**Background**

Shops that machine large housings on three-axis machining centres clamp each casting several times to reach all its sides, and lose accuracy at every clamping. They need a tilting rotary table positioner: a round work face, 800 mm across, that turns about its own axis and tilts, both under the machine's control.

**Goals**

- Carry 2,500 kg with the face level.
- Tilt 110 degrees either way and turn endlessly, both at 5 rpm.
- Move and hold against 3,500 N m about the tilt axis, from work and cut together, and 3,000 N m about the rotary axis.
- Index within 45 seconds of arc in tilt and 20 in rotation. Lost motion is at most 25 seconds on either axis, and can be reset after wear without dismantling the table.
- Stay put when power or oil fails. Whatever fails, the tilt ends within 15 degrees beyond its range.

**Constraints**

- Space, with every moving part swung through its range but without work: 2,050 mm long, 1,500 deep, 1,200 high. The level face lies at most 900 mm above the machine's table.
- Mass up to 4,000 kg, lifted by crane.
- The machine's table has 18 mm guide slots, and clamps that grip along the sides.
- Fixtures use 18 mm T-slots to DIN 650 and a 135 H7 centre bore.
- The host supplies two servo amplifiers (3 x 400 V, 24 A peak), 24 V DC and hydraulic oil at 3 MPa. There is no cooling water.
- It works in flood coolant and chips, inside the host's interlocked guard.
- Volume: 20 a year.
- The maker is a machine-tool builder with milling, turning, grinding, sheet-metal, welding, painting and assembly shops. It buys castings, forgings, plate, gearing, bearings, drives, hydraulics and electrical parts from the trade.

---

**The moment about the tilt axis**

The tilt axis sets most of the sizes. Work and cut may put 3,500 N m about it. I estimate the tilting assembly's own imbalance at 540 N m, so drive and clamp must each manage 4,040. The level payload weighs 2,500 x 9.81 = 24.5 kN.

I first consider hanging the cradle from one side, which saves a support. With about 1,650 kg of cradle and faceplate the load is 40.7 kN, and it acts 522 mm from the drive bearing. That is 21 kN m of overturning on one bearing, and the far end of the face sags most. A tail support 1,210 mm from that bearing turns it into a reaction of about 18 kN, so the cradle runs between two supports on one base.

Next is where the face lies. Put on the tilt axis, it would leave the work's weight only its height over the face as a lever. But faceplate and cradle are 390 mm deep together, and a 930 mm wide cradle hung so low swings at a radius of 591. With the same clearance to the base, the axis would stand 677 high and the sweep would reach 1,239, over the 1,200 allowed. I put the face 240 above the axis and the axis 570 above the machine's table. The face then lies at 810. The cradle, with its vents, swings at 484 and clears the base's floor by 16 mm. The price is that 240 mm lever, and I return to it in the check.

**One rotary unit, used twice**

A direct torque motor has no backlash. Without cooling water I would count on about 30 kPa of shear in its air gap. A rotor of 250 mm radius and 150 length then gives 2π x 0.25² x 0.15 x 30,000 = 1,770 N m, under half the need, and it lets go when power fails. A worm gear wins.

The worm has one start, module 5 and 80 mm pitch diameter, on a 120-tooth wheel; the centres are 340 apart. Its lead angle is 3.6 degrees, so it should lock itself. At 20 tables a year I build both axes from the same spindle, bearing, worm and clamp, which makes 40 units of each.

A 15 N m, 5 kW servo drives the tilt through a helical stage of 4 and a spur stage of 2, 960 in all. I assume 45% efficiency: 15 x 960 x 0.45 = 6,480 N m. At 5 rpm the motor turns at 4,800 rpm and its power allows only 9.9 N m, which leaves 4,300. The rotary axis has a second stage of 1.25, so 600 in all, and gives about 4,000 N m at 3,000 rpm.

The first stage runs at up to 14 m/s, so it is helical, finish-hobbed in heat-treated 42CrMo4 and never quenched afterwards. The slower spur gears are case-hardened.

At the tilt's rated torque the worm takes 6,480 / 0.3 = 21.6 kN of thrust, and twice that at peak. A matched pair of 31308 taper roller bearings carries it; a needle bearing guides the other end. The two flanks of the thread differ by 2% in lead, so moving the worm 1 mm along takes up 0.02 of backlash. The taper bearings sit in a threaded sleeve that can go 6 mm forward. Worm and wheel are bought as a matched set, because a dual-lead wheel needs its own hob. The wheel's dowel stands in a radial slot, so the wheel can be clocked in to 0.005 on the running spindle. That much eccentricity costs 0.005/300, or 3.4 seconds of arc.

The worm alone would let the work rattle in its backlash under the cutter, so each axis has a hydraulic clamp. A ring piston of 54,400 mm² presses a 1.5 mm spring-steel disc on the spindle against the casting's web, through a reaction plate clamped at its rim. At 2.5 MPa, where its pressure switch reports it clamped, it pushes with 136 kN. Two faces at a mean radius of 200 and a friction of 0.1 give 5.4 kN m, or about 5,200 N m after springs, seals and bending. Springs push the piston back.

The spindle runs in a preloaded axial-radial roller bearing, YRT395. Eight M16 screws join it to the drive flange, placed where the cradle leaves them free, above and below. At 110 kN each and a friction of 0.12 they hold about 25 kN m, against a peak of 13.

**Getting the second motor and its lines through the tail**

The rotary motor could stand straight behind its worm. There its 230 mm length would run 125 mm into the tail support, and it would swing at 340 from the axis. I bring it inward with the layshaft until it lies 37 mm off the tilt axis, inside a hollow journal of 260 bore. That asks for a large tail bearing, NU1060. It lets the journal float along the axis: 10 degrees of difference between cradle and base move it by 1,210 x 11e-6 x 10 = 0.13 mm.

The cradle's cables leave through the journal by glands and lie in slack loops in the tail cover, which wind and unwind. The clamp oil crosses in a swivel on the tilt axis, so no hose twists. The tilt motor's cables stay in the motor cover. Each lid carries its axis's valve, pressure switches, terminal board and sockets.

**Castings, covers and order of build**

Base, housing, cradle, end plate, tail support and faceplate are sand-cast grey iron. Housing and cradle have cored oil rooms, which no mill could reach, and patterns suit 20 a year. Welded boxes would need many plates round the same bosses and damp less. Spindles, wheel hubs, clamp pistons and the drive and tail flanges are ductile iron. The faces between casting and work are ground, since each adds to the faceplate's run-out. Sleeves, nuts and worm caps are turned; the motor and tail covers are laser-cut, bent or rolled, and welded. Lip seals with a labyrinth above them keep coolant out of the spindles.

Each axis is built into its casting: spindle and wheel from above, worm from the end, clamp from below, then gears and motor. The housing goes on the keyed base, and the cradle on its spindle. The tail support slides over the journal, on shims that bring its bearing into line. Faceplate, cables and covers follow. The tilt worm is reset behind its front cap, the rotary worm through a window in the cradle's rear. The foot screws enter from below, so taking off either support means lifting the table from the machine.

**Check against the brief**

- Payload of 2,500 kg: to be proved by a test load. Counting only the cradle's two 30 x 300 side walls, 40.7 kN at mid-span gives 14 MPa.
- Range and speed: met without load, 110 degrees either way, endless rotation, 5 rpm on both, at 4,800 of the tilt motor's 6,000 rpm and 3,000 of the other's 3,000. Under load the next two points decide.
- 3,500 N m in tilt: to be tested. At the assumed efficiency the drive has only 6% in hand at full speed, 4,300 against 4,040, and the clamp's 5,200 rests on the assumed friction.
- 3,000 N m in rotation: to be tested, on the same assumptions; the drive should give 4,000.
- Lost motion: to be tested. As set it is about 19 seconds, 14 in the worm and 5 in the gears, without the needle bearing's play and the wind-up of the shafts. The worm's share can be reset from outside.
- Indexing of 45 and 20 seconds: to be tested. The encoders sit on the motors, so the wheel's errors show in full, and 20 seconds is only 0.029 mm at its 300 radius. Its order names no pitch error yet; before release it must, or the controller must correct each table's measured errors.
- Failure of power or oil: missed in rotation. The clamps release without oil. In tilt the motor's 20 N m brake faces 4,040/960 = 4.2 N m even with no friction. The rotary axis has no brake and relies on its worm; to be tested under vibration. Off-centre work held upright could creep round and crush a hand, so before release this motor must get the tilt's 20 N m brake too, against 3,000/600 = 5 N m with no friction. That makes it longer, and whether it and one more cable fit in the journal has to be worked out; the model still has this motor without a brake.
- End of tilt: to be tested. Switches cut the drive just past 110 degrees, and a buffered pin meets its stop at 120, of the 125 allowed. The drive's peak loads it with 12,960 / 0.21 = 62 kN; a run into it at full speed is still to be proved, and its energy worked out against the buffer's 5 mm.
- Space: met, 1,831 x 1,318 x 1,054 mm over sockets and sweep, of 2,050 x 1,500 x 1,200. Face height: met, 810 of 900.
- Mass: met by estimate, 3,350 of 4,000 kg, with threads for three M24 hoist rings.
- Coolant and chips: to be tested.
- No cooling water: not shown. Turning 3,000 N m at 5 rpm takes 1,570 W, and at 45% efficiency leaves 1.9 kW of heat; how long the table may do so has to be worked out.
- T-slots, bore, side clamps and supplies: met. The slots are 18 wide with 30 x 12 undercuts, the bore is 135 H7, each motor draws at most its amplifier's 24 A, and the hydraulic clamps are sized for 2.5 of the 3 MPa; a ledge 30 wide runs along each side of the base for the clamps. Under the base two 18 mm keys reach 4 mm into a guide slot and line up the tilt axis, which bare seats would leave to a dial gauge. On a floor the table would stand on them, so they come loose in the box and aren't in the model. Each is held by an M6 screw from below, put in while the table rests on blocks, never while it hangs from the crane.

The weak spot is heavy work held upright. At 90 degrees, 1,500 kg lying no higher than the face already makes 1,500 x 9.81 x 0.24 = 3,530 N m. With its centre 200 above the face, about 800 kg is the limit. The full 2,500 kg is for work near level.

design.py (build123d, millimetres) builds the pieces and their assembly, and ends with product, the parts list, where each made piece names the folder of its shop programs. Its other words: bodies: what moves as one, the first standing still; joins: how the copies of a body hold; joints: a tree, each at 0 in the pose drawn; stops: copies that meet at the end of a range; couples: gears, screws, belts and cables; springs: their two ends; cables: drawn only; order: each copy with the way it comes from, and how far; show: about six seconds of the product at work; carries: the load of its use; yearly: how many are made in a year; spec: the ratings, loads, sizes and flows of such a product; drives: what moves each axis; tools: tool points with their payload; tolerances: datums, sizes and fits that matter, by piece. Part 1 of 4:

FILE: design.py
"""Two-axis CNC trunnion table: an 800 mm faceplate (axis C) in a cradle that tilts (axis A).

Both axes are built from one rotary unit: spindle, axial-radial bearing, worm gear and hydraulic
disc clamp. Its pieces are drawn about Z, with z = 0 on the casting's face and the worm along X.
"""
import math
from functools import cache
from typing import NamedTuple

from build123d import *


# ---------------------------------------------------------------- outer sizes
AXIS_H = 570
BASE_L, BASE_W, LEDGE_H, FLOOR_H, PAD_H = 1500, 880, 50, 70, 100
HALF = 410  # half width of the housing, half length of the cradle
FOOT = PAD_H - AXIS_H  # the feet, measured from the tilt axis
HOUSING_T, TOE, TOE_H = 285, 45, 45
SHOULDER_START, CREASE, SHOULDER_END = -17, (-250, 345), 40  # where the housing's shoulder begins, where its two arcs meet, and where it ends
FLANGE_D, FLANGE_T, GAP = 780, 58, 2
CRADLE_W, CRADLE_H, CRADLE_BEVEL, END_T = 930, 300, 25, 70
FACEPLATE_D, FACE_H, CENTRE_BORE = 800, 90, 135
TAIL_FLANGE_D, TAIL_FLANGE_T, TAIL_R, TAIL_T = 600, 60, 362, 200
TAIL_COVER_D, TAIL_COVER_END, TAIL_SHEET = 400, 1010, 3
COVER_D, COVER_T, HUB_D, HUB_H, BUSH_D, BUSH_H = 580, 15, 330, 32, 170, 8
MOTOR_PLATE_T, MOTOR_PLATE_Z = 30, (105, 745)
HOOD_L, HOOD_H, HOOD_BAND, HOOD_STEP, HOOD_BEVEL, HOOD_SHEET = 370, 610, 335, 19, 30, 2
ACCESS_W, ACCESS_H, ACCESS_T, ACCESS_AT = 118, 190, 4, (-277, -138)
CAP_D, CAP_T, FILLER_D, GLASS_D, GLASS_Y = 140, 12, 75, 42, -36
SLOT_W, SLOT_THROAT, SLOT_UNDER_W, SLOT_UNDER_H = 18, 20, 30, 12  # T-slots to DIN 650, for M16 nuts
SLOTS, SLOT_START, SLOT_END = 8, 22.5, 149
RINGS, RING_W, RING_DEPTH = (280, 430, 580, 730), 4, 2
KEY_W, KEY_H, KEY_L, KEY_SUNK, KEY_SLOT = 18, 11, 70, 7, 4.4  # DIN 6885 keys under the feet
DRAFT = 1
BREAK, CAST_BREAK = 0.5, 2  # the chamfer on cut edges that a hand meets, and on those beside a cast skin
RUN_OUT = 6  # the housing's chamfer ends so far from its toe

HOUSING_X = -BASE_L / 2 + HOUSING_T
TABLE_X = HOUSING_X + GAP + FLANGE_T + HALF
TAIL_FLANGE_X = TABLE_X + HALF + END_T
TAIL_X = BASE_L / 2 - TAIL_T
PADS = ((-BASE_L / 2, HOUSING_X + TOE), (TAIL_X - 10, BASE_L / 2))

# ---------------------------------------------------------------- the rotary unit
# The flat joints of the oil chambers, covers and lids are closed with liquid gasket; the cylinder's screws, which reach the oil, with thread sealant.
FIT, LOOSE_FIT, SEAT_PRESS = 0.02, 0.12, 0.02  # radial play of a ground and of a milled pilot, and the grip of a roller bearing's ring
WALL, END_WALL, FOOT_WALL = 30, 40, 55
HEAD_R, HEAD_Z, BARREL_R, BARREL_Z, PILOT_R = 280, 20, 197.5, -93, 155
BEARING_R, BEARING_SHOULDER, BEARING_H, RACE_TOP, RACE_BOTTOM = 262.5, 243, 65, -42.5, -62.5  # 395 x 525 x 65
PLATE_R, PLATE_T, WELL_R, WELL_Z, SEAL_R = 360, 30, 320, -62, 300
LEDGE_R = (400, 365)  # the boss under the bearing plate's recess, at the wall and at its foot
LIP_R, LIP_H = (308, 316), 6  # labyrinth
RIM_R, RIM_IN, HUB_Z = 270, 235, -123
RIM_DOWEL_D, RIM_DOWEL_R, RIM_DOWEL_PRESS = 20, 250, 0.02  # the dowel by which a worm wheel drives its hub; only the hub's undersize hole holds it
WEB_TOP, WEB_Z, WEB_R, DRUM_R, TUBE_R, NECK_R = -185, -215, 165, 315, 150, 120
DISC_R, DISC_T, DISC_GAP, DISC_RING_T = 210, 1.5, 0.2, 8
LAND_R, LAND_Z, REACTION_T = 252, -217, 1  # the web's raised rim, on which the cylinder clamps the reaction plate
CYLINDER_FACE = LAND_Z - REACTION_T
PISTON_R, PISTON_FLANGE, PISTON_BACK, PISTON_STROKE, PISTON_RELIEF = (170, 215), -237, -257, 0.3, 1
PISTON_Z = CYLINDER_FACE - PISTON_STROKE
PISTON_FACE_R = 190  # the piston is relieved inside it, so that the disc bends freely and doesn't draw the spindle along
CORD, GROOVE_W, GROOVE_DEPTH, GROOVE_Z = 5.3, 7, 4.3, -244.5
SPRING_R, SPRING_D, SPRING_WIRE, SPRING_POCKET, SPRING_FREE = 233, 16, 2.5, 14, 22.5
SPRING_L = WEB_Z - PISTON_Z + PISTON_RELIEF + SPRING_POCKET
CYLINDER_BACK, PORT_Z = -275, -256
STOP_R, STOP_D, STOP_SHANK, STOP_L, STOP_SUNK, STOP_ANGLE, TILT_RANGE = 210, 44, 34, 26, 8, 120, 110
DOG_L, DOG_W, DOG_H, DOG_R, SWITCH_D, SWITCH_GAP, HOME_Y, HOME_Z = 36, 20, 18, 280, 12, 0.75, -60, -155
ADJUST_AT = (-310, ACCESS_AT[1])  # the cradle's rear window, through which the rotary worm is set
HOIST_M, HOIST_DEPTH, HOIST_BOSS, HOIST_AT = 24, 42, 66, (-90, -CRADLE_H / 2)  # threads for swivel hoist rings of 4 t, and the place of the cradle's

# ---------------------------------------------------------------- gearing
WORM_MODULE, WHEEL_TEETH, WHEEL_W, WORM_D, WORM_L, WORM_Z = 5, 120, 50, 80, 120, -118
WORM_Y = (WORM_MODULE * WHEEL_TEETH + WORM_D) / 2
LEAD, DUAL_LEAD = math.pi * WORM_MODULE, 0.01  # one flank's lead is so much longer, the other's shorter: the thread thickens toward the cap
WORM_BACKLASH = 0.02  # 14 seconds of arc. The worm can be set 2 back and 6 forward, and each millimetre takes up 0.02
WORM_ROOT, WORM_TIP = WORM_D / 2 - 1.2 * WORM_MODULE, WORM_D / 2 + WORM_MODULE
MODULE, PRESSURE_ANGLE, BACKLASH, GEAR_BORE, TOOTH_BEVEL = 2.5, 20, 0.08, 30, 1.5
FAST_MODULE, MOTOR_TEETH, LAY_TEETH, FAST_CENTRES = 2, 26, 104, 137.5  # the first stage is helical
HELIX = math.degrees(math.acos(FAST_MODULE * (MOTOR_TEETH + LAY_TEETH) / 2 / FAST_CENTRES))
RELIEF_W, RELIEF_DEPTH = 3, 1.4  # where a thread ends
# Stations along the shafts, from the middle of the worm.
CAP_SEAT, FLANGE_SEAT, END_BOSS, STEM_END, SLEEVE_END, GUIDE = CAP_T - HALF, -376, -346, -391, -322, (-292, -212)
WORM_START, THRUST, SLEEVE_NOSE, CASE_FRONT, NEEDLE, CASE_SEAT, CASE_END = -192, (-180.5, -130), -116, 262, (270, 292), 307, 319
CONES = (THRUST[0] + 2.25, THRUST[1] - 2.25)  # the inner rings of a face-to-face pair of 31308 lie back from its outer rings
NEEDLE_TRACK = (263, 303)  # a wide inner ring, which also carries the seal, so that the worm can be set along its axis
STAGE_2, STAGE_1, LAY_SEAT = (334, 364), (380, 404), 332
SLEEVE_R, CASE_BORE_R, TAPER_R, JOURNAL_D = 52, 48, 45, 40
LOCK_BORE, LOCK_D, LOCK_W = 35, 60, 20  # the locking assembly of the gear on the worm
LAY_BEARING_D, LAY_BEARING_W, LAY_END_D = 52, 15, 25  # 6205
LAY_SEAT_D = LAY_BEARING_D + 0.02  # G6: the outer rings slide in
GEAR_KEY_W, GEAR_KEY_H, GEAR_KEY_L, KEYSEAT, KEYWAY = 8, 7, 25, 4, 3.3  # DIN 6885
MOTOR_W, MOTOR_PILOT, MOTOR_PCD, MOTOR_SHAFT, MOTOR_FLANGE_T = 130, 110, 145, 28, 12  # 130 frame servo
MOTOR_FACE, MOTOR_L, MOTOR_PLUG_H, MOTOR_PLUG_X = HALF + MOTOR_PLATE_T, (270, 230), 84, 22
PINION = (377, 407, 432)  # the motor pinion's end, the end of its teeth, its hub
MOTOR_SPIGOT, PINION_HUB_R, SMALL_SEAL_R, SMALL_SEAL_W = 6, 22.5, 31, 8
LEAK_W, LEAK_DEPTH, LEAK_ENDS = 8, 12, (50, 72)  # the leak-off groove under a motor's flange

# ---------------------------------------------------------------- tail and services
JOURNAL_R, JOURNAL_SEAT_R, JOURNAL_END_R, JOURNAL_BORE_R, RECESS_R, SPIGOT_H = 165, 150, 145, 130, 135, 8
TAIL_BEARING, TAIL_BEARING_R, TAIL_SHOULDER_R, TAIL_SEAL_W = (106, 180), 230, 216, 18  # NU1060, from the support's inner face
TAIL_WALL, TAIL_DRUM_R, TAIL_CAP_R, TAIL_CAP_T, JOURNAL_END = 22, 268, 270, 24, 232
DRIVE_PILOT_R, THIN_SHIM_T = 100, 1
TAIL_FOOT = FOOT + THIN_SHIM_T
SLEEVE_FLANGE_D, SLEEVE_FLANGE_T, SLEEVE_D, SLEEVE_L = 215, 16, 165, 66
LID_T, SWITCH_RING_T, SPACER_L, BOARD_SPACER_L = 6, 4, 40, 10
BOARD_L, BOARD_W, BOARD_T, PLUG_H = 130, 70, 1.6, 6
INPUTS, OUTPUTS, HOST_PLUG = [(x, -25) for x in (-45, -28, -11, 11, 28, 45)], [(-43, 25), (-19, 25)], (25, 25)  # the board's plugs
MANIFOLD_L, MANIFOLD_W, MANIFOLD_H, GALLERY_Z, VALVE_H = 100, 70, 50, 27, 46
G14, G14_PITCH = 13.16, 1.337  # G1/4 oil ports


class Train(NamedTuple):
    """One axis's gears: the places (y, z) of worm, layshaft and motor, and the teeth of the second stage."""
    worm: tuple
    lay: tuple
    motor: tuple
    pinion: int
    gear: int


def train(side, z, pinion, gear):
    y = WORM_Y - math.sqrt((MODULE * (pinion + gear) / 2) ** 2 - (z - WORM_Z) ** 2)
    return Train((side * WORM_Y, WORM_Z), (side * y, z), (side * (y - FAST_CENTRES), z), pinion, gear)


TILT_TRAIN = train(-1, -HOUSING_T / 2, 32, 64)  # 4 x 2 x 120 = 960
ROTARY_TRAIN = train(1, -CRADLE_H / 2, 60, 75)  # 4 x 1.25 x 120 = 600
TRAINS = (TILT_TRAIN, ROTARY_TRAIN)

# ---------------------------------------------------------------- holes
PITCH = {3: 0.5, 4: 0.7, 5: 0.8, 6: 1, 8: 1.25, 10: 1.5, 12: 1.75, 16: 2, 20: 2.5, 24: 3}
CLEARANCE = {3: 3.2, 5: 5.5, 6: 6.6, 8: 9, 10: 11, 12: 13.5, 16: 17.5, 20: 22}
COUNTERBORE = {5: 10, 6: 11, 8: 15, 10: 18, 12: 20, 16: 26, 20: 33}
HEAD = {3: (5.5, 2.5), 5: (8.5, 4), 6: (10, 5), 8: (13, 6), 10: (16, 8), 12: (18, 10), 16: (24, 14), 20: (30, 17)}  # ISO 4762: head, key
UP, DOWN, PLUS_X, MINUS_X, PLUS_Y, MINUS_Y = (0, 0, 1), (0, 0, -1), (1, 0, 0), (-1, 0, 0), (0, 1, 0), (0, -1, 0)


class Holes(NamedTuple):
    """A pattern of like holes: their mouths, the way into the metal (None: toward the Z axis), the drill and its depth. edge: the chamfer of a counterbore's mouth."""
    at: list
    way: tuple
    d: float
    depth: float
    through: bool = False
    flat: bool = False
    ream: bool = False
    tap: float = 0
    pitch: float = 0
    thread: float = 0
    bore: float = 0
    sunk: float = 0
    sink: float = 0
    edge: float = 0

    def ways(self):
        return [Vector(self.way or (-x, -y, 0)).normalized() for x, y, _ in self.at]

    def seats(self):
        """Where a screw's head bears, with Z out of the hole."""
        return [Location(Plane(Vector(p) + way * self.sunk, z_dir=-way)) for p, way in zip(self.at, self.ways())]


def tapped(at, way, m, thread, pitch=None, through=False, **more):
    pitch = pitch or PITCH[m]
    return Holes(at, way, round(m - pitch, 1), thread if through else thread + math.ceil(2.5 * pitch), through, tap=m, pitch=pitch, thread=thread, **more)


def clear(at, way, m, thick, sunk=0, **more):
    return Holes(at, way, CLEARANCE[m], thick, True, bore=COUNTERBORE[m] if sunk else 0, sunk=sunk, **more)


def reamed(at, way, d, depth, through=False, **more):
    return Holes(at, way, d, depth, through, ream=True, sink=d + 1, **more)


def polar(r, angle):
    return r * math.cos(math.radians(angle)), r * math.sin(math.radians(angle))


def circle(d, count, start=0, centre=(0, 0)):
    return [(centre[0] + x, centre[1] + y) for x, y in (polar(d / 2, start + 360 * k / count) for k in range(count))]


def mirrored(points):
    return [(sx * x, sy * y) for x, y in points for sx in ((1, -1) if x else (1,)) for sy in ((1, -1) if y else (1,))]


def on_z(points, z):
    return [(x, y, z) for x, y in points]


def jack_holes(d, start, z, thick):
    """Four M20 holes, for lifting eyes and for screws that jack a ring off its pilot"""
    return tapped(on_z(circle(d, 4, start), z), DOWN, 20, thick, through=True)


def oil_way(at, way, depth):
    """A thread for a small plug or vent, drilled on into the room behind it"""
    return [tapped([at], way, 12, 14, 1.5), Holes([at], way, 10, depth)]


def on_x(points, x):
    return [(x, y, z) for y, z in points]


def on_y(points, y):
    return [(x, y, z) for x, z in points]


# Patterns of the faceplate, the worm cap and the centre sleeve.
FACE_BOLTS = circle(375, 8) + circle(520, 8)
FACE_DOWELS = [polar(260, 56.25), polar(260, 213.75)]  # they fit one way only
CAP_BOLTS = circle(124, 6, 30)
SLEEVE_BOLTS = circle(188, 6, 52.5)
LIFTING = circle(FACEPLATE_D, 4, 45)
# The other patterns
RACE_BOLTS, BARREL_BOLTS = circle(505, 48, 3.75), circle(415, 48, 3.75)  # YRT395
PLATE_BOLTS, HUB_BOLTS, RIM_BOLTS, RIM_DOWEL = circle(680, 12, 15), circle(350, 12, 15), circle(505, 24, 7.5), [(RIM_DOWEL_R, 0)]
DISC_BOLTS, CYLINDER_BOLTS, COVER_BOLTS, BUSH_BOLTS = circle(270, 24), circle(542, 12, 15), circle(300, 6, 30), circle(118, 4, 45)
SPRINGS, GUIDES, OIL_HOLES = circle(2 * SPRING_R, 8, 22.5), circle(2 * SPRING_R, 4, 45), circle(2 * SPRING_R, 8)[:5]
CASE_BOLTS, THRUST_BOLTS, MOTOR_BOLTS = circle(122, 6, 30), circle(120, 6), circle(MOTOR_PCD, 4, 45)
SPINDLE_BOLTS = [(x, y) for x, y in FACE_BOLTS if abs(y) > CRADLE_H / 2 + 15]  # those that the cradle leaves free
DRIVE_BOLTS_IN, DRIVE_BOLTS_OUT, DRIVE_DOWEL = mirrored([(80, 115), (210, 115)]), mirrored([(330, 115)]), [(-345, 0)]
END_BOLTS, END_DOWELS = [(y, z) for y in (-420, -270, -100, 95, 230, 420) for z in (127, -127)], [(-425, 0), (350, -112)]
TAIL_FLANGE_BOLTS = mirrored([(190, 100), (260, 55)])
JOURNAL_BOLTS = mirrored([polar((JOURNAL_R + JOURNAL_BORE_R) / 2, a) for a in (10, 35, 60)])
TAIL_CAP_BOLTS, TAIL_COVER_BOLTS, TAIL_LID_BOLTS, PULLER_HOLES = circle(498, 8, 22.5), circle(434, 6), circle(372, 6, 30), circle(402, 2)
SPACERS, TILT_SWITCH_R = circle(364, 3, 30), (JOURNAL_END_R + JOURNAL_BORE_R) / 2
OVERTRAVEL = TILT_RANGE + math.degrees(math.asin((DOG_L + SWITCH_D) / 2 / TILT_SWITCH_R))  # within the range the dog stays off a switch's face
TILT_SWITCH_ANGLES = (90, 90 - OVERTRAVEL, 90 + OVERTRAVEL)
TILT_SWITCHES = [polar(TILT_SWITCH_R, a) for a in TILT_SWITCH_ANGLES]
MOTOR_PLATE_BOLTS = [(y, z - HOUSING_T / 2) for y in (-447, -285, -90, 50, 155) for z in (127, -127)]
MOTOR_PLATE_DOWELS, MOTOR_PLATE_JACKS, END_JACKS = [(-415, -232), (110, -70)], [(-449, -HOUSING_T / 2), (110, -215)], [(-425, 70), (430, -70)]
HOOD_BOLTS = mirrored([(60, 289), (126, 90)])
HOOD_LID_BOLTS = mirrored([(0, 290), (109, 240), (128, 0)])
HOUSING_FEET = [(x, z) for x in (-350, -120, 120, 350) for z in (-25, -240)]
TAIL_FEET = [(x, z) for x in (-310, 310) for z in (50, 150)]
FOOT_KEYS = (-690, -480, 595, 705)
MACHINE_KEYS = (-600, 645)
ACCESS_BOLTS = mirrored([(ACCESS_W / 2 - 10, ACCESS_H / 2 - 10), (ACCESS_W / 2 - 10, 0)])
DOG_BOLTS, BRIDGE_BOLTS = mirrored([(0, 10)]), circle(2 * TILT_SWITCH_R, 2)
PLATE_EARTH, BRIDGE_EARTH = (30, -HOUSING_T / 2), (-100, 0)
POWER_GLAND, HOME_GLAND, ENCODER_GLAND, EARTH_GLAND = (0, 36), (-32, 0), (32, 0), (-54, 0)  # round the hose's swivel, which is on the tilt axis
BOARD_BOLTS = mirrored([(BOARD_L / 2 - 5, BOARD_W / 2 - 5), (0, BOARD_W / 2 - 5)])
MANIFOLD_BOLTS, SUPPLY_PORTS = mirrored([(38, 26)]), mirrored([(1.25, 15)])[:2]
VALVE_BOLTS = [(-20.25, -15.5), (20.25, -16.25), (20.25, 16.25), (-20.25, 15.5)]  # ISO 4401-03 (NG6)
VALVE_P, VALVE_T, VALVE_A = (1.25, 10.4), (1.25, -10.4), (-7.55, 0)
HOME_ANGLE = math.degrees(math.asin(HOME_Y / (DOG_R + DOG_W / 2)))
HOME_SEAT = HALF - 10


def moved(points, centre, angle=0):
    c, s = polar(1, angle)
    return [(centre[0] + c * x - s * y, centre[1] + s * x + c * y) for x, y in points]


class Lid(NamedTuple):
    """Where a lid carries its manifold (and how that is turned), terminal board, three receptacles, breather and drain."""
    manifold: tuple
    turn: float
    board: tuple
    receptacles: list
    breather: tuple
    drain: tuple


HOOD_LID = Lid((0, -140), -90, (0, 225), [(40, 80), (-40, 80), (85, 140)], (-70, 0), (45, -283))
TAIL_LID = Lid((-20, -85), 180, (0, 125), [(10, 30), (-50, 30), (125, 50)], (-130, 50), (40, -170))
LIDS = (HOOD_LID, TAIL_LID)


# ---------------------------------------------------------------- modelling helpers
def bevelled(profile):
    """The corners of a profile; a third number chamfers that corner."""
    out = []
    for before, corner, after in zip(profile[-1:] + profile[:-1], profile, profile[1:] + profile[:1]):
        if len(corner) == 2:
            out.append(corner)
            continue
        for other in (before, after):
            share = corner[2] / math.dist(corner[:2], other[:2])
            out.append((corner[0] + (other[0] - corner[0]) * share, corner[1] + (other[1] - corner[1]) * share))
    return out


def half_section(profile):
    with BuildSketch(Plane.XZ) as section:
        with BuildLine():
            Polyline(*bevelled(profile), close=True)
        make_face()
    return section.sketch


def discs(plane, *rounds):
    """A sketch of circles (centre, radius); two are joined by their tangents."""
    with BuildSketch(plane) as sketch:
        for centre, r in rounds:
            with Locations(centre):
                Circle(r)
        if len(rounds) == 2:
            (a, ra), (b, rb) = rounds
            way, spread = math.degrees(math.atan2(b[1] - a[1], b[0] - a[0])), math.degrees(math.acos((ra - rb) / math.dist(a, b)))
            Polygon(*[moved([polar(r, way + side * spread)], c)[0] for c, r, side in ((a, ra, -1), (b, rb, -1), (b, rb, 1), (a, ra, 1))], align=None)
    return sketch.sketch


def barrel(plane, centre, r, start, end, mode=Mode.ADD):
    """A cylinder square to the plane, from one station to another."""
    extrude(discs(plane.offset(start), (centre, r)), amount=end - start, mode=mode)


def drill(*patterns):
    for h in patterns:
        r, end = h.d / 2, -h.depth - (0.5 if h.through else 0)
        profile = [(0, 0)] + ([(h.bore / 2 + h.edge, 0)] if h.edge else []) + ([(h.bore / 2, -h.edge), (h.bore / 2, -h.sunk)] if h.bore else [])
        mouth = (h.tap or h.d) / 2
        profile += [(h.sink / 2, 0), (mouth, mouth - h.sink / 2)] if h.sink and not h.bore else [(mouth, -h.sunk)]
        if h.tap and h.through:
            r = mouth
        elif h.tap:
            profile += [(mouth, -h.thread), (r, -h.thread)]
        profile += [(r, end), (0, end - (0 if h.through or h.flat else 0.3 * h.d))]
        tool = Solid.revolve(half_section(profile).face(), 360, Axis.Z)
        add([Plane(p, z_dir=-way).location * tool for p, way in zip(h.at, h.ways())], mode=Mode.SUBTRACT)


def teeth(plane, module, count, helix=0):
    """An involute gear's outline, with a tooth on +X."""
    slant = math.cos(math.radians(helix))
    pitch = module * count / 2 / slant
    base, root, tip = pitch * math.cos(math.atan(math.tan(math.radians(PRESSURE_ANGLE)) / slant)), pitch - 1.25 * module, pitch + module
    involute = lambda r: math.degrees(math.tan(a := math.acos(min(base / r, 1))) - a)
    flank = lambda r: 90 / count - math.degrees(BACKLASH / 2 / pitch) + involute(pitch) - involute(r)
    low, edges = max(base, root), []
    for k in range(count):
        point = lambda r, side, k=k: polar(r, 360 * k / count + side * flank(r))
        for side in (-1, 1):
            edges.append(Edge.make_three_point_arc(*(point(r, side) for r in (low, 0.6 * low + 0.4 * tip, tip))))
            if root < base:
                edges.append(Edge.make_line(point(root, side), point(low, side)))
        edges.append(Edge.make_line(point(tip, -1), point(tip, 1)))
        edges.append(Edge.make_line(point(root, 1), point(root, -1, k + 1)))
    return plane * Face(Wire(edges))


def keyseat(r, z):
    with BuildSketch(Plane.YZ.offset(r - KEYSEAT)) as seat:
        with Locations((0, z)):
            SlotOverall(GEAR_KEY_L, GEAR_KEY_W, rotation=90)
    extrude(seat.sketch, amount=KEYSEAT + 1, mode=Mode.SUBTRACT)


def hexagon(across, z0, z1, mode=Mode.ADD):
    with BuildSketch(Plane.XY.offset(z0)) as sketch:
        RegularPolygon(across / 2, 6, major_radius=False)
    extrude(sketch.sketch, amount=z1 - z0, mode=mode)


def turned(profile, *patterns):
    """A round piece from its half section, with its holes."""
    with BuildPart() as piece:
        revolve(half_section(profile), Axis.Z)
        drill(*patterns)
    return piece.part


def ring(r0, r1, z0, z1):
    return [(r0, z0), (r1, z0), (r1, z1), (r0, z1)]


# ---------------------------------------------------------------- base
BASE_HOLES = [clear([(HOUSING_X + z, x, 0) for x, z in HOUSING_FEET] + [(TAIL_X + z, x, 0) for x, z in TAIL_FEET], UP, 20, PAD_H, 30),
              tapped([(x, 0, KEY_SUNK) for x in MACHINE_KEYS], UP, 6, 13)]  # for the feet, and for the guide keys, which come loose so that the table can stand on a floor
# Pockets between the ribs underneath (x0, x1, y0, y1, depth)
BASE_POCKETS = [(x0, x1, y, y + 240, 45) for x0, x1 in ((-458, -205), (-175, 30), (60, 265), (295, 510)) for y in (-390, -120, 150)] + [
    (x0, x1, *sorted((side * y0, side * y1)), 65) for side in (1, -1)
    for x0, x1, y0, y1 in ((-676, -520, 30, 388), (-728, -478, 152, 318), (565, 728, 30, 278), (565, 728, 342, 388))] + [(-728, -650, -88, 88, 65), (-550, -470, -88, 88, 65)]


def base_block(under=0, over=0):
    """The casting's outside, with stock under it and over its pads."""
    lean = math.tan(math.radians(DRAFT))
    with BuildPart() as block:
        for x0, x1, width, top in ((-BASE_L / 2, BASE_L / 2, BASE_W, LEDGE_H), (-BASE_L / 2, BASE_L / 2, 2 * HALF, FLOOR_H), *((*pad, 2 * HALF, PAD_H + over) for pad in PADS)):
            with BuildSketch(Plane.XY.offset(-under)):
                with Locations(((x0 + x1) / 2, 0)):
                    Rectangle(x1 - x0 + 2 * lean * (PAD_H + under), width + 2 * lean * (PAD_H + under))
            extrude(amount=top + under, taper=DRAFT)
        chamfer([e for e in block.edges().filter_by(Axis.X) if abs(e.center().Z - LEDGE_H) < 0.1 and abs(e.center().Y) > HALF + 10], 3)
        fillet([e for e in block.edges().filter_by(Axis.X) if abs(e.center().Z - LEDGE_H) < 0.1 and abs(e.center().Y) < HALF + 10], 3)
        fillet([e for e in block.edges().filter_by(Axis.Y) if abs(e.center().Z - FLOOR_H) < 0.1 and abs(e.center().X) < BASE_L / 2 - 10], 3)
    return block.part


def base_pockets(under=0):
    """The cored pockets between the ribs."""
    with BuildPart() as pockets:
        for x0, x1, y0, y1, depth in BASE_POCKETS:
            with BuildSketch(Plane.XY.offset(-under)):
                with Locations(((x0 + x1) / 2, (y0 + y1) / 2)):
                    RectangleRounded(x1 - x0, y1 - y0, 20)
            pocket = extrude(amount=depth + under, mode=Mode.PRIVATE).solid()
            add(pocket.fillet(8, pocket.faces().sort_by(Axis.Z)[-1].edges()))
    return pockets.part


def make_base():
    with BuildPart() as base:
        add(base_block())
        add(base_pockets(), mode=Mode.SUBTRACT)
        for places, z in ((FOOT_KEYS, PAD_H - KEY_SUNK), (MACHINE_KEYS, 0)):
            with BuildSketch(Plane.XY.offset(z)):
                with Locations(*[(x, 0) for x in places]):
                    SlotOverall(KEY_L, KEY_W)
            extrude(amount=KEY_SUNK, mode=Mode.SUBTRACT)
        drill(*BASE_HOLES)
    return base.part


# ---------------------------------------------------------------- the two gear castings
def tip_radius(count, module=MODULE, helix=0):
    return module * (count / 2 / math.cos(math.radians(helix)) + 1)


def gear_rooms(t, extra=0):
    """The gear pocket's two levels: the outline of each, and its floor."""
    return [(((t.worm, tip_radius(t.gear) + 6 + extra), (t.lay, max(tip_radius(t.pinion) + 6, 50) + extra)), LAY_SEAT - 4 - extra),
            (((t.lay, tip_radius(LAY_TEETH, FAST_MODULE, HELIX) + 6 + extra), (t.motor, 45 + extra)), PINION[0] - 17 - extra)]


GUIDE_BOSS_R, GUIDE_RIB = 74, 40


def oil_chamber(outline, thick, t):
    """The cored room inside a gear casting, round the bosses that carry bearings, clamp and gears"""
    with BuildPart() as room:
        extrude(Plane.XY.offset(-WALL) * outline, amount=2 * WALL - thick)
        fillet(room.edges().filter_by(Plane.XY), 10)
        revolve(half_section([(0, 0), (LEDGE_R[0], 0), (LEDGE_R[0], -WALL), (LEDGE_R[1], WELL_Z), (0, WELL_Z)]), Axis.Z, mode=Mode.SUBTRACT)
        barrel(Plane.XY, (0, 0), DRUM_R, -thick, WEB_TOP, Mode.SUBTRACT)
        barrel(Plane.YZ, t.worm, 85, -HALF, END_BOSS, Mode.SUBTRACT)
        barrel(Plane.YZ, t.worm, GUIDE_BOSS_R, *GUIDE, Mode.SUBTRACT)
        with Locations((sum(GUIDE) / 2, math.copysign(WORM_Y + GUIDE_BOSS_R, t.worm[0]), WORM_Z)):  # the rib from the sleeve's guide to the wall
            Box(GUIDE[1] - GUIDE[0], 2 * GUIDE_BOSS_R, GUIDE_RIB, mode=Mode.SUBTRACT)
        barrel(Plane.YZ, t.worm, 92, CASE_FRONT, HALF, Mode.SUBTRACT)
        barrel(Plane.YZ, t.lay, 45, LAY_SEAT - 34, HALF, Mode.SUBTRACT)
        barrel(Plane.YZ, (0, PORT_Z), 26, DRUM_R - 10, HALF, Mode.SUBTRACT)
        for rounds, floor in gear_rooms(t, 20):
            extrude(discs(Plane.YZ.offset(floor), *rounds), amount=HALF - floor, mode=Mode.SUBTRACT)
    return room.part.solids().sort_by(SortBy.VOLUME)[-1]


def gear_pocket(t, end=HALF):
    """The cored pocket of the gears, which has its own oil"""
    with BuildPart() as pocket:
        for rounds, floor in gear_rooms(t):
            extrude(discs(Plane.YZ.offset(floor), *rounds), amount=end - floor)
    return pocket.part


CASE_RECESS_R, LAY_PAD_R, LAY_RELIEF_R, LAY_RELIEF_DEPTH = 75, 34, 21, LAY_BEARING_W + 2


def seats(thick, t):
    """Machines the seats of the rotary unit and its worm into a gear casting."""
    well = [(0, 0), (PLATE_R, 0), (PLATE_R, -PLATE_T), (WELL_R, -PLATE_T, 1), (WELL_R, WELL_Z - 1), (0, WELL_Z - 1)]
    back = [(0, WEB_TOP + 1), (WEB_R, WEB_TOP + 1), (WEB_R, WEB_Z), (LAND_R, WEB_Z), (LAND_R, LAND_Z), (COVER_D / 2, LAND_Z), (COVER_D / 2, 1 - thick), (COVER_D / 2 + 1, -thick), (0, -thick)]
    revolve(half_section(well), Axis.Z, mode=Mode.SUBTRACT)
    revolve(half_section(back), Axis.Z, mode=Mode.SUBTRACT)
    barrel(Plane.YZ, t.lay, LAY_PAD_R, LAY_SEAT - 5, LAY_SEAT)
    for centre, r, start, end in ((t.worm, CAP_D / 2, -HALF, FLANGE_SEAT), (t.worm, SLEEVE_R, -HALF, GUIDE[1] + 1), (t.worm, CASE_BORE_R, CASE_FRONT - 1, HALF),
                                  (t.worm, CASE_RECESS_R, CASE_SEAT, HALF), (t.lay, LAY_SEAT_D / 2, LAY_SEAT - LAY_BEARING_W, HALF), (t.lay, LAY_RELIEF_R, LAY_SEAT - LAY_RELIEF_DEPTH, HALF)):
        barrel(Plane.YZ, centre, r, start, end, Mode.SUBTRACT)
    with Locations(Plane((-HALF, *t.worm), PLUS_Y, PLUS_X)):
        Cone(CAP_D / 2 + BREAK, CAP_D / 2 - BREAK, 2 * BREAK, align=(Align.CENTER, Align.CENTER, Align.MIN), mode=Mode.SUBTRACT)


WEB_OIL_HOLES = Holes(on_z(OIL_HOLES, WEB_Z), UP, 20, WEB_TOP - WEB_Z, True)


def unit_holes(t):
    return [WEB_OIL_HOLES, tapped(on_z(PLATE_BOLTS, -PLATE_T), DOWN, 12, 21), tapped(on_z(CYLINDER_BOLTS, LAND_Z), UP, 12, WEB_TOP - LAND_Z, through=True),
            tapped(on_x(moved(THRUST_BOLTS, t.worm), FLANGE_SEAT), PLUS_X, 8, 19), tapped(on_x(moved(CASE_BOLTS, t.worm), CASE_SEAT), MINUS_X, 8, 19),
            Holes([(HALF, 0, PORT_Z)], MINUS_X, 18, HALF - COVER_D / 2 + 1, True)]


def shoulder_radii():
    x, y = CREASE
    return ((x - SHOULDER_START) ** 2 + (HALF - y) ** 2) / (2 * (HALF - y)), ((HALF + x) ** 2 + (y - SHOULDER_END) ** 2) / (2 * (HALF + x))


def housing_outline():
    upper, lower = shoulder_radii()
    with BuildSketch() as outline:
        with BuildLine():
            Polyline((-HALF, SHOULDER_END), (-HALF, FOOT), (HALF, FOOT), (HALF, HALF), (SHOULDER_START, HALF))
            RadiusArc((SHOULDER_START, HALF), CREASE, -upper)
            RadiusArc(CREASE, (-HALF, SHOULDER_END), -lower)
        make_face()
    return outline.sketch


@cache
def housing_chamber():
    with BuildSketch() as inside:
        with Locations((-HALF + WALL, FOOT + FOOT_WALL)):
            Rectangle(2 * HALF - WALL - END_WALL, HALF - WALL - FOOT - FOOT_WALL, align=Align.MIN)
        fillet(inside.vertices().group_by(Axis.Y)[-1].sort_by(Axis.X)[0], 355)
        fillet([v for v in inside.vertices() if v.X > 0 or v.Y < -HALF], 25)
    # The rib on the web is the hard stop of the tilt.
    clearing = STOP_ANGLE + math.degrees(STOP_D / 2 / STOP_R)
    with BuildPart() as room:
        add(oil_chamber(inside.sketch, HOUSING_T, TILT_TRAIN))
        revolve(Rot(0, 0, 90 + clearing) * half_section(ring(STOP_R - 16, STOP_R + 16, WEB_TOP - 1, HUB_Z - 6)), Axis.Z, 360 - 2 * clearing, mode=Mode.SUBTRACT)
        barrel(Plane.XZ, (0, -HOUSING_T / 2), FILLER_D / 2, -HALF, FILLER_BOSS - HALF, Mode.SUBTRACT)
    return room.part


FILLER_H, FILLER_RING_T, FILLER_BOSS = 4, 2, 52
# The table is craned with a spreader, by a hoist ring in the filler's thread and two on the tail support: 2 t here
FILLER_HOLE = tapped([(0, HALF, -HOUSING_T / 2)], MINUS_Y, HOIST_M, FILLER_BOSS + 1, through=True, bore=FILLER_D + 1, sunk=FILLER_H + FILLER_RING_T, edge=BREAK)
GLASS_HOLES = (tapped([(-HALF, GLASS_Y, WORM_Z)], PLUS_X, 27, WALL, 2, True),
               tapped([(-150, CRADLE_W / 2, WORM_Z)], MINUS_Y, 27, WALL, 2, True))  # the cradle's
PLUG_HOLES = (tapped([(180, FOOT + FOOT_WALL + 22, 0)], DOWN, 20, WALL, 1.5, True),
              tapped(on_y([(60, -55), (60, 55 - CRADLE_H)], CRADLE_W / 2), MINUS_Y, 20, WALL, 1.5, True))  # drains and the cradle's filler
# Each gear pocket is filled through its vent up to its level plug, which lies under the motor's shaft: the tilt's fast wheel dips 15
OIL_X = 380
GEAR_PLUGS = ([oil_way((OIL_X, -320, 0), DOWN, 40), oil_way((OIL_X, -410, 0), DOWN, 75)],
              [oil_way((OIL_X, CRADLE_W / 2, -205), MINUS_Y, 85), oil_way((OIL_X, 175, -CRADLE_H), UP, 36)])  # level and drain
VENTS = ([oil_way((OIL_X, -150, 0), DOWN, 58), oil_way((HALF, 330, -HOUSING_T / 2), MINUS_X, END_WALL + 2)],
         [oil_way((OIL_X, CRADLE_W / 2, -70), MINUS_Y, 42), oil_way((150, CRADLE_W / 2, -55), MINUS_Y, WALL + 2)])  # of the pocket and of the worm's bath
OIL_WAYS = [[holes for way in plugs + vents for holes in way] for plugs, vents in zip(GEAR_PLUGS, VENTS)]
TOE_HOLES = Holes(on_y([(x, TOE / 2) for x in (-200, 200)], FOOT), PLUS_Y, 6.6, TOE_H, True)  # they hold it upright on the mill
HOUSING_HOLES = unit_holes(TILT_TRAIN) + OIL_WAYS[0] + [
    FILLER_HOLE, GLASS_HOLES[0], PLUG_HOLES[0], tapped(on_y(HOUSING_FEET, FOOT), PLUS_Y, 20, 35),
    tapped(on_x(MOTOR_PLATE_BOLTS, HALF), MINUS_X, 10, 19), reamed(on_x(MOTOR_PLATE_DOWELS, HALF), MINUS_X, 16, 22)]


def foot_slot(z0, z1):
    with BuildSketch(Plane.XY.offset(z0)) as slot:
        with Locations((0, FOOT)):
            Rectangle(KEY_W, 2 * KEY_SLOT)
    extrude(slot.sketch, amount=z1 - z0, mode=Mode.SUBTRACT)


def make_drive_housing():
    with BuildPart() as housing:
        extrude(housing_outline(), amount=HOUSING_T, dir=DOWN)
        with Locations((0, FOOT, 0)):
            Box(2 * HALF, TOE_H, TOE, align=(Align.CENTER, Align.MIN, Align.MIN))
        outer, inner, toe = housing.faces().filter_by(Plane.XY).sort_by(Axis.Z)
        chamfer([*outer.edges(), *inner.edges().sort_by(Axis.Y)[1:], *toe.edges()], BREAK)
        with Locations((0, FOOT + TOE_H, 0)):
            Box(2 * HALF, RUN_OUT, RUN_OUT, align=(Align.CENTER, Align.MIN, Align.MAX))
        with BuildSketch(Plane.XY.offset(TOE)):
            with Locations((HALF, HALF), (HALF, FOOT), (-HALF, FOOT)):
                RegularPolygon(BREAK, 4)
        extrude(amount=-TOE - HOUSING_T, mode=Mode.SUBTRACT)
        add([housing_chamber(), gear_pocket(TILT_TRAIN)], mode=Mode.SUBTRACT)
        seats(HOUSING_T, TILT_TRAIN)
        foot_slot(-HOUSING_T, TOE)
        drill(TOE_HOLES, *HOUSING_HOLES)
    return housing.part


def cradle_section(plane):
    with BuildSketch(plane) as section:
        Rectangle(CRADLE_W, CRADLE_H)
        chamfer(section.vertices(), CRADLE_BEVEL)
    return section.sketch


@cache
def cradle_chamber():
    with BuildSketch() as inside:
        RectangleRounded(2 * (HALF - END_WALL), CRADLE_W - 2 * WALL, 25)
    with BuildPart() as room:
        add(oil_chamber(inside.sketch, CRADLE_H, ROTARY_TRAIN))
        barrel(Plane.XZ, HOIST_AT, HOIST_M + 4, -CRADLE_W / 2, HOIST_BOSS - CRADLE_W / 2, Mode.SUBTRACT)
    return room.part


CRADLE_MID = (0, -CRADLE_H / 2)
WINDOW_W, WINDOW_H, WINDOW_R, ACCESS_R = ACCESS_W - 40, ACCESS_H - 40, 12, 6
WINDOWS = [Plane((x, side * CRADLE_W / 2, z), PLUS_X, (0, side, 0)) for side, (x, z) in ((-1, ACCESS_AT), (1, ADJUST_AT))]
CRADLE_HOIST = tapped(on_y([HOIST_AT], CRADLE_W / 2), MINUS_Y, HOIST_M, HOIST_DEPTH)  # with the end plate's, it hangs the cradle with its tilt axis level
CRADLE_HOLES = unit_holes(ROTARY_TRAIN) + OIL_WAYS[1] + [
    GLASS_HOLES[1], PLUG_HOLES[1], tapped(on_x(moved(END_BOLTS, CRADLE_MID), HALF), MINUS_X, 16, 27), reamed(on_x(moved(END_DOWELS, CRADLE_MID), HALF), MINUS_X, 16, 22),
    tapped(on_x(moved(DRIVE_BOLTS_IN + DRIVE_BOLTS_OUT, CRADLE_MID), -HALF), PLUS_X, 16, 27), reamed(on_x(moved(DRIVE_DOWEL, CRADLE_MID), -HALF), PLUS_X, 16, 22),
    *(tapped([tuple(w.from_local_coords(p)) for p in on_z(ACCESS_BOLTS, -ACCESS_T)], tuple(-w.z_dir), 5, 11) for w in WINDOWS), CRADLE_HOIST,
    tapped([(HALF, HOME_Y, HOME_Z)], MINUS_X, 12, END_WALL, 1, True, bore=28, sunk=HALF - HOME_SEAT)]


def make_cradle():
    with BuildPart() as cradle:
        extrude(cradle_section(Plane((-HALF, *CRADLE_MID), PLUS_Y, PLUS_X)), amount=2 * HALF)
        chamfer(cradle.edges().filter_by(Plane.YZ), BREAK)
        with BuildSketch(*WINDOWS):
            RectangleRounded(ACCESS_W + 2 * BREAK, ACCESS_H + 2 * BREAK, ACCESS_R + BREAK)
        extrude(amount=-2 * BREAK, taper=45, mode=Mode.SUBTRACT)
        add([cradle_chamber(), gear_pocket(ROTARY_TRAIN)], mode=Mode.SUBTRACT)
        seats(CRADLE_H, ROTARY_TRAIN)
        barrel(Plane.YZ, CRADLE_MID, DRIVE_PILOT_R, -HALF, SPIGOT_H + 1 - HALF, Mode.SUBTRACT)
        for w, h, r, depth in ((ACCESS_W, ACCESS_H, ACCESS_R, ACCESS_T), (WINDOW_W, WINDOW_H, WINDOW_R, WALL + 1)):
            with BuildSketch(*WINDOWS):
                RectangleRounded(w, h, r)
            extrude(amount=-depth, mode=Mode.SUBTRACT)
        drill(*CRADLE_HOLES)
    return cradle.part


ACCESS_HOLES = [Holes(on_z(ACCESS_BOLTS, ACCESS_T), DOWN, CLEARANCE[5], ACCESS_T, True, sink=11.2)]


def access_outline():
    with BuildSketch() as outline:
        RectangleRounded(ACCESS_W - 2, ACCESS_H - 2, ACCESS_R)
    return outline.sketch


def make_access_plate():
    with BuildPart() as plate:
        extrude(access_outline(), amount=ACCESS_T)
        drill(*ACCESS_HOLES)
    return plate.part


# ---------------------------------------------------------------- motor plate and end plate
LAY_SEAT_DEPTH = LAY_BEARING_W + 0.3


def leak_off(motor, downward):
    """The ends of the groove that drains the room between a motor and its seal."""
    return moved([(r, 0) for r in LEAK_ENDS], motor, downward)


def motor_seat(lay, motor, downward):
    """The motor's pilot bore and leak-off groove, and the layshaft's outer seat"""
    r = MOTOR_PILOT / 2
    pilot = [(0, 0), (r, 0), (r, MOTOR_PLATE_T - 1), (r + 1, MOTOR_PLATE_T), (0, MOTOR_PLATE_T)]
    seat = [(0, 0), (LAY_SEAT_D / 2 + 0.5, 0), (LAY_SEAT_D / 2, 0.5), (LAY_SEAT_D / 2, LAY_SEAT_DEPTH), (LAY_RELIEF_R, LAY_SEAT_DEPTH), (LAY_RELIEF_R, LAY_RELIEF_DEPTH), (0, LAY_RELIEF_DEPTH)]
    for centre, profile in ((motor, pilot), (lay, seat)):
        revolve(Pos(*centre) * half_section(profile), Axis((*centre, 0), UP), mode=Mode.SUBTRACT)
    extrude(discs(Plane.XY.offset(MOTOR_PLATE_T), *((end, LEAK_W / 2) for end in leak_off(motor, downward))), amount=-LEAK_DEPTH, mode=Mode.SUBTRACT)


PLATE_DOWN, END_DOWN = 180, -90  # where the floor lies, seen in each plate
HOOD_AT = (MOTOR_PLATE_Z[1] - HOOD_H / 2 - AXIS_H, -HOUSING_T / 2)
MOTOR_PLATE_BOX = (MOTOR_PLATE_Z[0] - AXIS_H, -HOUSING_T, MOTOR_PLATE_Z[1] - AXIS_H, 0)
MOTOR_PLATE_SCREWS = clear(on_z(MOTOR_PLATE_BOLTS, MOTOR_PLATE_T), DOWN, 10, MOTOR_PLATE_T, 11, edge=BREAK)
MOTOR_PLATE_HOLES = [MOTOR_PLATE_SCREWS, reamed(on_z(MOTOR_PLATE_DOWELS, 0), UP, 16, MOTOR_PLATE_T, True), tapped(on_z(moved(MOTOR_BOLTS, TILT_TRAIN.motor), MOTOR_PLATE_T), DOWN, 8, 16),
                     tapped(on_z(moved(HOOD_BOLTS, HOOD_AT, 90) + [PLATE_EARTH], MOTOR_PLATE_T), DOWN, 6, 13), Holes([(0, PORT_Z, MOTOR_PLATE_T)], DOWN, 18, MOTOR_PLATE_T, True)]
MOTOR_PLATE_JACK_HOLES = tapped(on_z(MOTOR_PLATE_JACKS, MOTOR_PLATE_T), DOWN, 12, MOTOR_PLATE_T, through=True)  # screws here jack it off its dowels


def motor_plate_outline():
    x0, y0, x1, y1 = MOTOR_PLATE_BOX
    with BuildSketch() as outline:
        with Locations((x0, y0)):
            Rectangle(x1 - x0, y1 - y0, align=Align.MIN)
        chamfer(outline.vertices(), 2 * BREAK)
    return outline.sketch


def make_motor_plate():
    with BuildPart() as plate:
        extrude(motor_plate_outline(), amount=MOTOR_PLATE_T)
        chamfer(plate.edges().filter_by(Plane.XY), BREAK)
        motor_seat(TILT_TRAIN.lay, TILT_TRAIN.motor, PLATE_DOWN)
        drill(*MOTOR_PLATE_HOLES, MOTOR_PLATE_JACK_HOLES)
    return plate.part


END_LAY, END_MOTOR = (ROTARY_TRAIN.lay[0], 0), (ROTARY_TRAIN.motor[0], 0)
END_POCKET = (-275, 230, 180, 25)  # centre, length, height, depth: lightens the front half from inside
END_SCREWS = clear(on_z(END_BOLTS, END_T), DOWN, 16, END_T, 27, edge=BREAK)
END_PLATE_HOLES = [END_SCREWS, reamed(on_z(END_DOWELS, 0), UP, 16, END_T, True), tapped(on_z(TAIL_FLANGE_BOLTS, END_T), DOWN, 16, 27),
                   tapped(on_z(moved(MOTOR_BOLTS, END_MOTOR), MOTOR_PLATE_T), DOWN, 8, 16), Holes([(0, PORT_Z + CRADLE_H / 2, MOTOR_PLATE_T)], DOWN, 18, MOTOR_PLATE_T, True),
                   Holes([(HOME_Y, HOME_Z + CRADLE_H / 2, MOTOR_PLATE_T)], DOWN, 25, MOTOR_PLATE_T, True),
                   tapped(on_z(END_JACKS, END_T), DOWN, 20, END_T, through=True), tapped([(CRADLE_W / 2, 0, END_T / 2)], MINUS_X, HOIST_M, HOIST_DEPTH)]  # to jack and to hoist it


def end_pocket(stock=0):
    x, length, height, depth = END_POCKET
    with BuildPart() as pocket:
        with BuildSketch(Plane.XY.offset(depth)):
            with Locations((x, 0)):
                RectangleRounded(length, height, 25)
        extrude(amount=-depth - stock, taper=-3 * DRAFT)
        fillet(pocket.faces().sort_by(Axis.Z)[-1].edges(), 6)
    return pocket.part


def make_end_plate():
    with BuildPart() as plate:
        extrude(cradle_section(Plane.XY), amount=END_T)
        chamfer(plate.edges().filter_by(Plane.XY), BREAK)
        add(end_pocket(), mode=Mode.SUBTRACT)
        revolve(half_section([(0, MOTOR_PLATE_T), (RECESS_R, MOTOR_PLATE_T), (RECESS_R, END_T - 1), (RECESS_R + 1, END_T), (0, END_T)]), Axis.Z, mode=Mode.SUBTRACT)
        motor_seat(END_LAY, END_MOTOR, END_DOWN)
        drill(*END_PLATE_HOLES)
    return plate.part


# ---------------------------------------------------------------- faceplate and flanges
def underside(r, groove_r, groove_z):
    """From the spindle's register out to the rim, past the groove that the labyrinth's lip stands in"""
    return [(HEAD_R, HEAD_Z), (HEAD_R, GAP, 1), (LIP_R[0] - 7, GAP), (LIP_R[0] - 7, groove_z), (groove_r, groove_z), (groove_r, GAP), (r, GAP, 1)]


FACEPLATE = [(SLEEVE_D / 2, HEAD_Z), *underside(FACEPLATE_D / 2, 375, HEAD_Z), (FACEPLATE_D / 2, FACE_H, 1), (SLEEVE_FLANGE_D / 2, FACE_H, BREAK),
             (SLEEVE_FLANGE_D / 2, FACE_H - SLEEVE_FLANGE_T), (SLEEVE_D / 2, FACE_H - SLEEVE_FLANGE_T, 1)]
FACE_SCREWS = clear(on_z(FACE_BOLTS, FACE_H), DOWN, 16, FACE_H - HEAD_Z, 30, edge=BREAK)
FACEPLATE_HOLES = [FACE_SCREWS, reamed(on_z(FACE_DOWELS, FACE_H), DOWN, 20, FACE_H - HEAD_Z, True, bore=26, sunk=30, edge=BREAK),
                   tapped(on_z(SLEEVE_BOLTS, FACE_H - SLEEVE_FLANGE_T), DOWN, 8, 16), tapped(on_z(LIFTING, FACE_H / 2), None, 20, 35)]


def make_faceplate():
    """No cutter reaches the mouths of the T-slots in the rim: they are deburred by hand."""
    with BuildPart() as plate:
        revolve(half_section(FACEPLATE), Axis.Z)
        for d in RINGS:
            wall = [(RING_W / 2, -RING_DEPTH), (RING_W / 2, -BREAK), (RING_W / 2 + BREAK, 0)]
            revolve(half_section([(d / 2 + side * r, FACE_H + z) for side in (1, -1) for r, z in wall[::side]]), Axis.Z, mode=Mode.SUBTRACT)
        with BuildSketch(Plane.XY.offset(FACE_H)):
            with PolarLocations(FACEPLATE_D / 2, SLOTS, SLOT_START):
                SlotCenterToCenter(FACEPLATE_D - 2 * SLOT_END, SLOT_W + 2 * BREAK)
        extrude(amount=-2 * BREAK, taper=45, mode=Mode.SUBTRACT)
        for width, top, depth in ((SLOT_W, FACE_H, SLOT_THROAT), (SLOT_UNDER_W, FACE_H - SLOT_THROAT, SLOT_UNDER_H)):
            with BuildSketch(Plane.XY.offset(top)):
                with PolarLocations(FACEPLATE_D / 2, SLOTS, SLOT_START):
                    SlotCenterToCenter(FACEPLATE_D - 2 * SLOT_END, width)
            extrude(amount=-depth, mode=Mode.SUBTRACT)
        drill(*FACEPLATE_HOLES)
    return plate.part


CENTRE_SLEEVE = [(CENTRE_BORE / 2, -SLEEVE_L, 1), (SLEEVE_D / 2 - FIT, -SLEEVE_L, 1), (SLEEVE_D / 2 - FIT, -SLEEVE_FLANGE_T),
                 (SLEEVE_FLANGE_D / 2 - 0.3, -SLEEVE_FLANGE_T), (SLEEVE_FLANGE_D / 2 - 0.3, 0, 1), (CENTRE_BORE / 2, 0, 4)]
SLEEVE_SCREWS = clear(on_z(SLEEVE_BOLTS, 0), DOWN, 8, SLEEVE_FLANGE_T, 9, edge=BREAK)


def make_centre_sleeve():
    return turned(CENTRE_SLEEVE, SLEEVE_SCREWS)


FLANGE_TOP = GAP + FLANGE_T
DRIVE_FLANGE = [(70, HEAD_Z), *underside(FLANGE_D / 2, LIP_R[1] + 7, LIP_H + 3), (FLANGE_D / 2, FLANGE_TOP, 2), (DRIVE_PILOT_R - FIT, FLANGE_TOP),
                (DRIVE_PILOT_R - FIT, FLANGE_TOP + SPIGOT_H, 1), (70, FLANGE_TOP + SPIGOT_H)]
SPINDLE_SCREWS = clear(on_z(SPINDLE_BOLTS, FLANGE_TOP), DOWN, 16, FLANGE_TOP - HEAD_Z, 17)
DRIVE_SCREWS = (clear(on_z(DRIVE_BOLTS_IN, HEAD_Z), UP, 16, FLANGE_TOP - HEAD_Z, 17), clear(on_z(DRIVE_BOLTS_OUT, GAP), UP, 16, FLANGE_T, 17 + HEAD_Z - GAP))
DRIVE_FLANGE_HOLES = [SPINDLE_SCREWS, *DRIVE_SCREWS, reamed(on_z(FACE_DOWELS, HEAD_Z), UP, 20, FLANGE_TOP - HEAD_Z, True),
                      reamed(on_z(DRIVE_DOWEL, FLANGE_TOP), DOWN, 16, FLANGE_T, True)]


def make_drive_flange():
    return turned(DRIVE_FLANGE, *DRIVE_FLANGE_HOLES)

TAIL_FLANGE = [(RECESS_R - 10, -SPIGOT_H), (RECESS_R - FIT, -SPIGOT_H, 1), (RECESS_R - FIT, 0), (TAIL_FLANGE_D / 2, 0, 1), (TAIL_FLANGE_D / 2, TAIL_FLANGE_T, 1),
               (JOURNAL_R, TAIL_FLANGE_T, 1), (JOURNAL_R, TAIL_FLANGE_T - SPIGOT_H), (RECESS_R - 10, TAIL_FLANGE_T - SPIGOT_H, 2)]
TAIL_FLANGE_SCREWS = clear(on_z(TAIL_FLANGE_BOLTS, TAIL_FLANGE_T), DOWN, 16, TAIL_FLANGE_T, 17)
JOURNAL_SCREWS = clear(on_z(JOURNAL_BOLTS, 0), UP, 12, TAIL_FLANGE_T - SPIGOT_H, 15)


def make_tail_flange():
    return turned(TAIL_FLANGE, TAIL_FLANGE_SCREWS, JOURNAL_SCREWS)


# ---------------------------------------------------------------- tail
JOURNAL_START = TAIL_FLANGE_X + TAIL_FLANGE_T - SPIGOT_H - TAIL_X
NUT_THREAD, NUT_R, NUT_T, NUT_RELIEF = (2 * JOURNAL_SEAT_R, 2), 168, 16, (TAIL_BEARING[1] - 4, TAIL_BEARING[1])
JOURNAL = [(JOURNAL_BORE_R, JOURNAL_START, 1), (JOURNAL_R - FIT, JOURNAL_START, 1), (JOURNAL_R - FIT, TAIL_BEARING[0], 1), (JOURNAL_SEAT_R + SEAT_PRESS, TAIL_BEARING[0]),
           (JOURNAL_SEAT_R + SEAT_PRESS, NUT_RELIEF[0] + 2), (JOURNAL_SEAT_R, NUT_RELIEF[0] + 2), (JOURNAL_SEAT_R, TAIL_BEARING[1] + NUT_T, 1.5), (JOURNAL_END_R, TAIL_BEARING[1] + NUT_T), (JOURNAL_END_R, JOURNAL_END, 1.5), (JOURNAL_BORE_R, JOURNAL_END, 1.5)]
JOURNAL_HOLES = [tapped(on_z(JOURNAL_BOLTS, JOURNAL_START), UP, 12, 22), tapped(on_z(moved(DOG_BOLTS, TILT_SWITCHES[0], 90), JOURNAL_END), DOWN, 6, 12),
                 tapped(on_z(BRIDGE_BOLTS, JOURNAL_END), DOWN, 5, 12)]


def make_tail_journal():
    with BuildPart() as journal:
        revolve(half_section(JOURNAL), Axis.Z)
        revolve(half_section(ring(JOURNAL_SEAT_R - RELIEF_DEPTH, JOURNAL_R, *NUT_RELIEF)), Axis.Z, mode=Mode.SUBTRACT)
        drill(*JOURNAL_HOLES)
    return journal.part


TAIL_NUT = [(JOURNAL_SEAT_R, 0, 0.5), (NUT_R, 0, 1), (NUT_R, NUT_T, 1), (JOURNAL_SEAT_R, NUT_T, 0.5)]
NUT_HOLES = Holes(on_z(circle(JOURNAL_SEAT_R + NUT_R, 4), NUT_T), DOWN, 8, 8)  # for a face spanner
NUT_LOCKS = tapped(on_z(circle(JOURNAL_SEAT_R + NUT_R, 2, 45), NUT_T), DOWN, 8, NUT_T, through=True)  # set screws bear on the ring and jam the thread


def make_tail_nut():
    return turned(TAIL_NUT, NUT_HOLES, NUT_LOCKS)


def tail_outline(foot=FOOT):
    with BuildSketch() as outline:
        with BuildLine():
            Polyline((-TAIL_R, 0), (-TAIL_R, FOOT + TOE_H), (-HALF, FOOT + TOE_H), (-HALF, foot), (HALF, foot), (HALF, FOOT + TOE_H), (TAIL_R, FOOT + TOE_H), (TAIL_R, 0))
            ThreePointArc((TAIL_R, 0), (0, TAIL_R), (-TAIL_R, 0))
        make_face()
        fillet([v for v in outline.vertices() if abs(v.Y - FOOT - TOE_H) < 0.1], 8)
    return outline.sketch


TAIL_WINDOWS = (30, 265)  # the core leaves by two windows in the foot, beside the middle rib
TAIL_HOISTS = mirrored([polar(315, 55)])[::2]  # on its back, each in a boss


@cache
def tail_chamber():
    """The cored room round the bearing drum"""
    r = TAIL_R - TAIL_WALL - 3
    with BuildPart() as room:
        with BuildSketch(Plane.XY.offset(TAIL_WALL)) as inside:
            Circle(r)
            Rectangle(2 * r, -FOOT - FOOT_WALL, align=(Align.CENTER, Align.MAX))
            Rectangle(2 * TAIL_WINDOWS[1], 20 - FOOT, align=(Align.CENTER, Align.MAX))
            Rectangle(2 * TAIL_WINDOWS[0], 20 - FOOT, align=(Align.CENTER, Align.MAX), mode=Mode.SUBTRACT)
            Circle(TAIL_DRUM_R, mode=Mode.SUBTRACT)
            fillet([v for v in inside.vertices() if FOOT < v.Y < -1], 12)
        extrude(amount=TAIL_T - 2 * TAIL_WALL)
        fillet([e for e in room.edges().filter_by(Plane.XY) if e.center().Y > FOOT - 19], 6)
        for place in TAIL_HOISTS:
            barrel(Plane.XY, place, 52, TAIL_T - HOIST_BOSS, TAIL_T, Mode.SUBTRACT)
    return room.part


TAIL_SEAL_R, TAIL_LIP = JOURNAL_R + 20, 32
TAIL_BORE = [(0, 0), (TAIL_SEAL_R + 1, 0), (TAIL_SEAL_R, 1), (TAIL_SEAL_R, TAIL_SEAL_W + 2), (JOURNAL_R + 5, TAIL_SEAL_W + 2), (JOURNAL_R + 5, TAIL_LIP),
             (TAIL_SHOULDER_R - 3, TAIL_LIP, 3), (TAIL_SHOULDER_R, TAIL_BEARING[0]), (TAIL_BEARING_R, TAIL_BEARING[0]), (TAIL_BEARING_R, TAIL_T - 1), (TAIL_BEARING_R + 1, TAIL_T), (0, TAIL_T)]
PULLER = tapped(on_z(PULLER_HOLES, 0), UP, 16, TAIL_LIP, through=True)
TAIL_SUPPORT_HOLES = [PULLER, tapped(on_z(TAIL_CAP_BOLTS, TAIL_T), DOWN, 12, 23), tapped(on_y(TAIL_FEET, TAIL_FOOT), PLUS_Y, 20, 35),
                      tapped(on_z(TAIL_HOISTS, TAIL_T), DOWN, HOIST_M, HOIST_DEPTH)]


def tail_block():
    """The casting's outside, with its foot and its back milled."""
    with BuildPart() as block:
        extrude(tail_outline(FOOT - 10), amount=TAIL_T, taper=DRAFT)
        split(bisect_by=Plane.XZ.offset(-TAIL_FOOT), keep=Keep.BOTTOM)
    return block.part


def make_tail_support():
    with BuildPart() as support:
        block = tail_block().solid()
        add(block.chamfer(CAST_BREAK, None, block.faces().filter_by(Plane.XY).edges()))
        add(block.chamfer(CAST_BREAK, None, block.faces().sort_by(Axis.Y)[0].edges().sort_by(SortBy.LENGTH)[:2]), mode=Mode.INTERSECT)
        add(tail_chamber(), mode=Mode.SUBTRACT)
        revolve(half_section(TAIL_BORE), Axis.Z, mode=Mode.SUBTRACT)
        foot_slot(0, TAIL_T)
        drill(*TAIL_SUPPORT_HOLES)
    return support.part
